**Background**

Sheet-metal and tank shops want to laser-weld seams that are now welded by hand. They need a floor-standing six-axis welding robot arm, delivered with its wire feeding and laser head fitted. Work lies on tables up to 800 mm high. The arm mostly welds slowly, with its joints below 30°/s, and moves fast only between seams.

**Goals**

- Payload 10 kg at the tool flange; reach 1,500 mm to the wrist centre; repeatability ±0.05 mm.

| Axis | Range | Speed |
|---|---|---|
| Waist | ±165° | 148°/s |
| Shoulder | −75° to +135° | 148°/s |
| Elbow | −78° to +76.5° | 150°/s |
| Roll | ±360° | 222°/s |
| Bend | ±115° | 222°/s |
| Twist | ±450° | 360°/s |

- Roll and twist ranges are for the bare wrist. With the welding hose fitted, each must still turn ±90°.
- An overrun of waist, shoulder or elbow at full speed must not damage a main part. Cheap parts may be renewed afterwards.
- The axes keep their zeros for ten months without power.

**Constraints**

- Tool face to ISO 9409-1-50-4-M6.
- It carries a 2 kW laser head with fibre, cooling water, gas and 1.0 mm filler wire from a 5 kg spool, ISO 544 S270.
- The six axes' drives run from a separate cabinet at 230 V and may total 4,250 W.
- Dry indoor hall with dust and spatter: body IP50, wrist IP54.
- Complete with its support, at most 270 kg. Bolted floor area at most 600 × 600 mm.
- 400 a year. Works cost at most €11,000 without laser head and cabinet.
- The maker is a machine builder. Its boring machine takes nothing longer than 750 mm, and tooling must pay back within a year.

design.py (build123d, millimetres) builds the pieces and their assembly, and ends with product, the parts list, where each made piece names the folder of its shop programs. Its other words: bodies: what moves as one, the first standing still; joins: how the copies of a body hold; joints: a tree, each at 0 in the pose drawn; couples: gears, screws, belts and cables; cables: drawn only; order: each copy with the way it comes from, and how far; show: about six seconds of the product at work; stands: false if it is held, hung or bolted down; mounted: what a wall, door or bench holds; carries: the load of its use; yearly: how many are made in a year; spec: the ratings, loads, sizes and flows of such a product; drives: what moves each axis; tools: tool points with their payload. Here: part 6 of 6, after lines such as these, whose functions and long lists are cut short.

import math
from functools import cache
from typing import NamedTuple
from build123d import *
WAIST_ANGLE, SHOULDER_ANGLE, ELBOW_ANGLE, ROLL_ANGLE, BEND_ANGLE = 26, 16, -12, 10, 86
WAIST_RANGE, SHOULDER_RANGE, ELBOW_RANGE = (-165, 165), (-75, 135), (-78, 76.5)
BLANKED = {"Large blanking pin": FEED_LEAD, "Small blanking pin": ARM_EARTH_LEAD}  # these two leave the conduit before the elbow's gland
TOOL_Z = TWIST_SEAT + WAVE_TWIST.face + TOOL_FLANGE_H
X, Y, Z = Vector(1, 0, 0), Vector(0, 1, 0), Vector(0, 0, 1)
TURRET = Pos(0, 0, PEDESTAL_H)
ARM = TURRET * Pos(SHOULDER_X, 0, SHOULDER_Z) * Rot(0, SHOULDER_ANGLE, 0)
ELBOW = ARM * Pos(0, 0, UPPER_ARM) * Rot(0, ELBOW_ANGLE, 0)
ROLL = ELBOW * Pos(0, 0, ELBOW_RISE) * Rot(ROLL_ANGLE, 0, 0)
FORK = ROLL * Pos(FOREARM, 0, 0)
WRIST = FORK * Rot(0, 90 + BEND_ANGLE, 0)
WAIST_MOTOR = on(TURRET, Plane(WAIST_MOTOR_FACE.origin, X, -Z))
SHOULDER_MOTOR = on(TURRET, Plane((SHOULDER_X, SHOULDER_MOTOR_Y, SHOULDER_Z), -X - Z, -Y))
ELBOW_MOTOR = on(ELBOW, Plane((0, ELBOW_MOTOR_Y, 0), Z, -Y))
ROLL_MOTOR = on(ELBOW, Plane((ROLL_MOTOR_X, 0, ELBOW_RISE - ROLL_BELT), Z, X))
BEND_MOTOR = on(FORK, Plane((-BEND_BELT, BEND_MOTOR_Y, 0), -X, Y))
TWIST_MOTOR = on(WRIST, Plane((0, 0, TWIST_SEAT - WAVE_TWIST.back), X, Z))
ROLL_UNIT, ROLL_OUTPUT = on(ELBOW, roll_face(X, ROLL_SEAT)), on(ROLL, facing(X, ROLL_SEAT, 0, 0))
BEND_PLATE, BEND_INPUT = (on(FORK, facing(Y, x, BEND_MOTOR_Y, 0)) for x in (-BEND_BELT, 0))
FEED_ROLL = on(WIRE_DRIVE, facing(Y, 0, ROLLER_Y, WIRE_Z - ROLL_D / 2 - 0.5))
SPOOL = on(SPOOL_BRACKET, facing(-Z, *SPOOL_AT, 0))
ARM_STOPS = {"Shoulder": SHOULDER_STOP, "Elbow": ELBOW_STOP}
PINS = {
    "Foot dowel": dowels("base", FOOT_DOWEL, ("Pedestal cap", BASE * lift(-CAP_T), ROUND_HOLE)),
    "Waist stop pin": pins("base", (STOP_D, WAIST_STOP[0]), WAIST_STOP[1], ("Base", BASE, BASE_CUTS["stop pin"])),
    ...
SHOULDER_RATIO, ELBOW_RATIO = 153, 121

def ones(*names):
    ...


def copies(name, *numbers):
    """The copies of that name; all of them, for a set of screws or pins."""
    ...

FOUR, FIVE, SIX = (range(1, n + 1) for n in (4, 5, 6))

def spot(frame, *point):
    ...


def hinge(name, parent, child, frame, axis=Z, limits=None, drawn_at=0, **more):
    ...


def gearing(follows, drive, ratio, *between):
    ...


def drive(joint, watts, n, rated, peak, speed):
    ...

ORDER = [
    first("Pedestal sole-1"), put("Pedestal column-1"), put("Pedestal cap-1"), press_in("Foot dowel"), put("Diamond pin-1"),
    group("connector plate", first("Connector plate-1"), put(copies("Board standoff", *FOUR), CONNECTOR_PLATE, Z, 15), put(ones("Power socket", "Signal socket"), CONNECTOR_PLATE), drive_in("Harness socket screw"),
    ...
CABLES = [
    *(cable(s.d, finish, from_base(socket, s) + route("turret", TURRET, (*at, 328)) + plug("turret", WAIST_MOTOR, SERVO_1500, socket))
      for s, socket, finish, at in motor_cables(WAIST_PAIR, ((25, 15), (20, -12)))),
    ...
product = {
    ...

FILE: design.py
    "joins": [
        ["Pedestal column-1", "Pedestal sole-1", "weld"], ["Pedestal column-1", "Pedestal cap-1", "weld"],  # MIG fillet welds
        # Lip seals are drawn at their nominal sizes; as sold they are 0.2 mm over outside and 1 mm under at the lip
        *([f"{seal} seal-1", "Turret-1", "press"] for seal in ("Tube", "Waist", "Shoulder")), *([f"{seal} seal-1", "Elbow housing-1", "press"] for seal in ("Elbow", "Roll")),
        ["Lead bush-1", "Elbow housing-1", "press"],
        ["Lead grommet-1", "Back cover-1", "press"], ["Tube grommet-1", "Back cover-1", "press"],
        ["Union plug-1", "Bulkhead union-1", "press"],  # the union's collet and O-ring grip it; they aren't drawn
        *([copy, host, "press"] for name, pin_set in PINS.items() for copy, host in zip(copies(name), pin_set.hosts)), ["Centring spigot-1", "Head bracket-1", "press"],
        *([f"{name} buffer-1", f"{name} stop pin-1", "press"] for name in ("Waist", *ARM_STOPS)), ["Diamond pin-1", "Pedestal cap-1", "press"],
        *([copy, "Upper arm-1", "press"] for copy in copies("Hub dowel", 1, 2)), ["Head diamond pin-1", "Head bracket-1", "press"],
        ["Harness insert-1", "Harness clamp-1", "clamp"], ["Fork insert-1", "Wrist fork-1", "press"], *([f"Gland insert-{k}", f"Conduit bush-{k}", "press"] for k in (1, 2)),
        *([copy, "Gland insert-2", "press"] for copy in ones(*BLANKED)),
        *([copy, "Base-1", "press"] for copy in copies("Deck plug", *SIX)), ["Waist dust seal-1", "Base-1", "glue"],
        ["Wrist bearing outer ring-1", "Wrist body-1", "press"], *([copy, "Waist centre gear-1", "press"] for copy in copies("Gear bearing inner ring", 1, 2)),  # the other ring of each slides in its seat
        ["Roll sleeve-1", "Roll flange-1", "snap"],
        ["Twist wave generator-1", "Servo 100 W rotor-1", "glue"],  # keyed, with retaining compound
        # Self-clinching parts hold by the sheet that flows into their undercut
        *([copy, "Connector plate-1", "press"] for copy in copies("Board standoff", *FOUR)), *([copy, "Feeder chassis-1", "press"] for copy in copies("Clinch nut", *FOUR)),
    ],
    "joints": [
        hinge("waist", "base", "turret", TURRET, Z, WAIST_RANGE, WAIST_ANGLE),
        hinge("shoulder", "turret", "upper arm", ARM, Y, SHOULDER_RANGE, SHOULDER_ANGLE),
        hinge("elbow", "upper arm", "elbow", ELBOW, Y, ELBOW_RANGE, ELBOW_ANGLE),
        # These are the bare wrist's ranges; with the hose fitted the controller holds roll and twist to a quarter turn each way
        hinge("roll", "elbow", "forearm", ROLL, X, (-360, 360), ROLL_ANGLE),
        hinge("bend", "forearm", "wrist", FORK, Y, (-115, 115), BEND_ANGLE),
        hinge("twist", "wrist", "tool", WRIST, Z, (-450, 450)),
        hinge("centre gear", "turret", "centre gear", TURRET), hinge("waist rotor", "turret", "waist rotor", WAIST_MOTOR, -Z),
        hinge("shoulder rotor", "turret", "shoulder rotor", SHOULDER_MOTOR, -Z), hinge("elbow rotor", "elbow", "elbow rotor", ELBOW_MOTOR, -Z),
        hinge("roll input", "elbow", "roll input", ROLL_UNIT), hinge("roll rotor", "elbow", "roll rotor", ROLL_MOTOR),
        hinge("bend input", "forearm", "bend input", BEND_INPUT), hinge("bend rotor", "forearm", "bend rotor", BEND_MOTOR),
        hinge("twist rotor", "wrist", "twist rotor", TWIST_MOTOR),
        hinge("wire feed", "elbow", "feed roll", FEED_ROLL), hinge("spool", "turret", "spool", SPOOL),
    ],
    "couples": [
        gearing("centre gear", "waist", -32.54, "Waist centre gear", "Waist reducer carrier"), gearing("waist rotor", "centre gear", -3.72, "Waist input gear", "Waist centre gear"),
        gearing("shoulder rotor", "shoulder", SHOULDER_RATIO, "Shoulder input gear", "Shoulder reducer carrier"), gearing("elbow rotor", "elbow", -ELBOW_RATIO, "Elbow input gear", "Elbow reducer carrier"),
        gearing("roll input", "roll", -80, "Roll wave generator", "Roll reducer output"), gearing("bend input", "bend", -80, "Bend wave generator", "Bend reducer output"),
        gearing("twist rotor", "twist", -50, "Twist wave generator", "Twist reducer output"),
        {"follows": "roll rotor", "drive": "roll input", "between": ["Roll pulley-1", "Hollow pulley-1"], "belt": "Roll belt-1"},
        {"follows": "bend rotor", "drive": "bend input", "between": ["Bend motor pulley-1", "Bend pulley-1"], "belt": "Bend belt-1"},
    ],
    # Rated and peak torques are the lesser of motor x ratio x efficiency (0.85 cycloidal, 0.7 strain wave) and what the reducer bears.
    # Shoulder and elbow carry their greatest steady load at welding pace, so theirs are the reducers' ratings at 5 rpm.
    # The controller ramps to full speed in 0.5 s, which keeps the roll unit's bearing under its 258 N m of tilt.
    "drives": [
        drive("waist", 1500, 1, 490, 1220, 148), drive("shoulder", 1500, 2, 572, 1029, 148), drive("elbow", 750, 1, 231, 412, 150),
        drive("roll", 200, 1, 36, 107, 222), drive("bend", 200, 2, 34, 74, 222), drive("twist", 100, 1, 11, 33, 360),
        {"joint": "wire feed", "by": ones("Wire drive", "Feed roll"), "rated": 2, "peak": 5, "speed": 600, "brake": False},
    ],
    "tools": [{"on": "Tool flange-1", "at": spot(WRIST, 0, 0, TOOL_Z), "payload_kg": 10}],
    "cables": CABLES,
    "order": ORDER,
    "show": [
        {"move": {"waist": -30, "shoulder": -20, "elbow": -8, "roll": -10, "bend": -25}, "seconds": 1.2},
        {"move": {"waist": -25, "shoulder": 14, "elbow": 4, "bend": -14, "twist": -40}, "seconds": 1.2},
        {"move": {"waist": 25, "shoulder": 18, "elbow": -4, "roll": 15, "bend": -10, "twist": 40, "wire feed": 720, "spool": 150}, "seconds": 2.4, "steady": True},
        {"move": {"waist": 0, "shoulder": -25, "elbow": -20, "roll": 40, "bend": -115, "twist": 0}, "seconds": 1.2},
        {"move": {"shoulder": 0, "elbow": 0, "roll": 0, "bend": 0}, "seconds": 1},
    ],
    "carries": [{"on": ["Tool flange-1"], "newtons": 100}],
    "stands": False,
    "mounted": ["Pedestal sole-1"],
    # The felt seal, and liquid gasket under the covers and the connector plate, close the body to IP50; the wrist has IP54.
    "spec": {"grams": 232000, "volts": 230, "watts": 4250, "ip": 50, "mates": [["Tool flange-1", "PCD 50"]]},
}
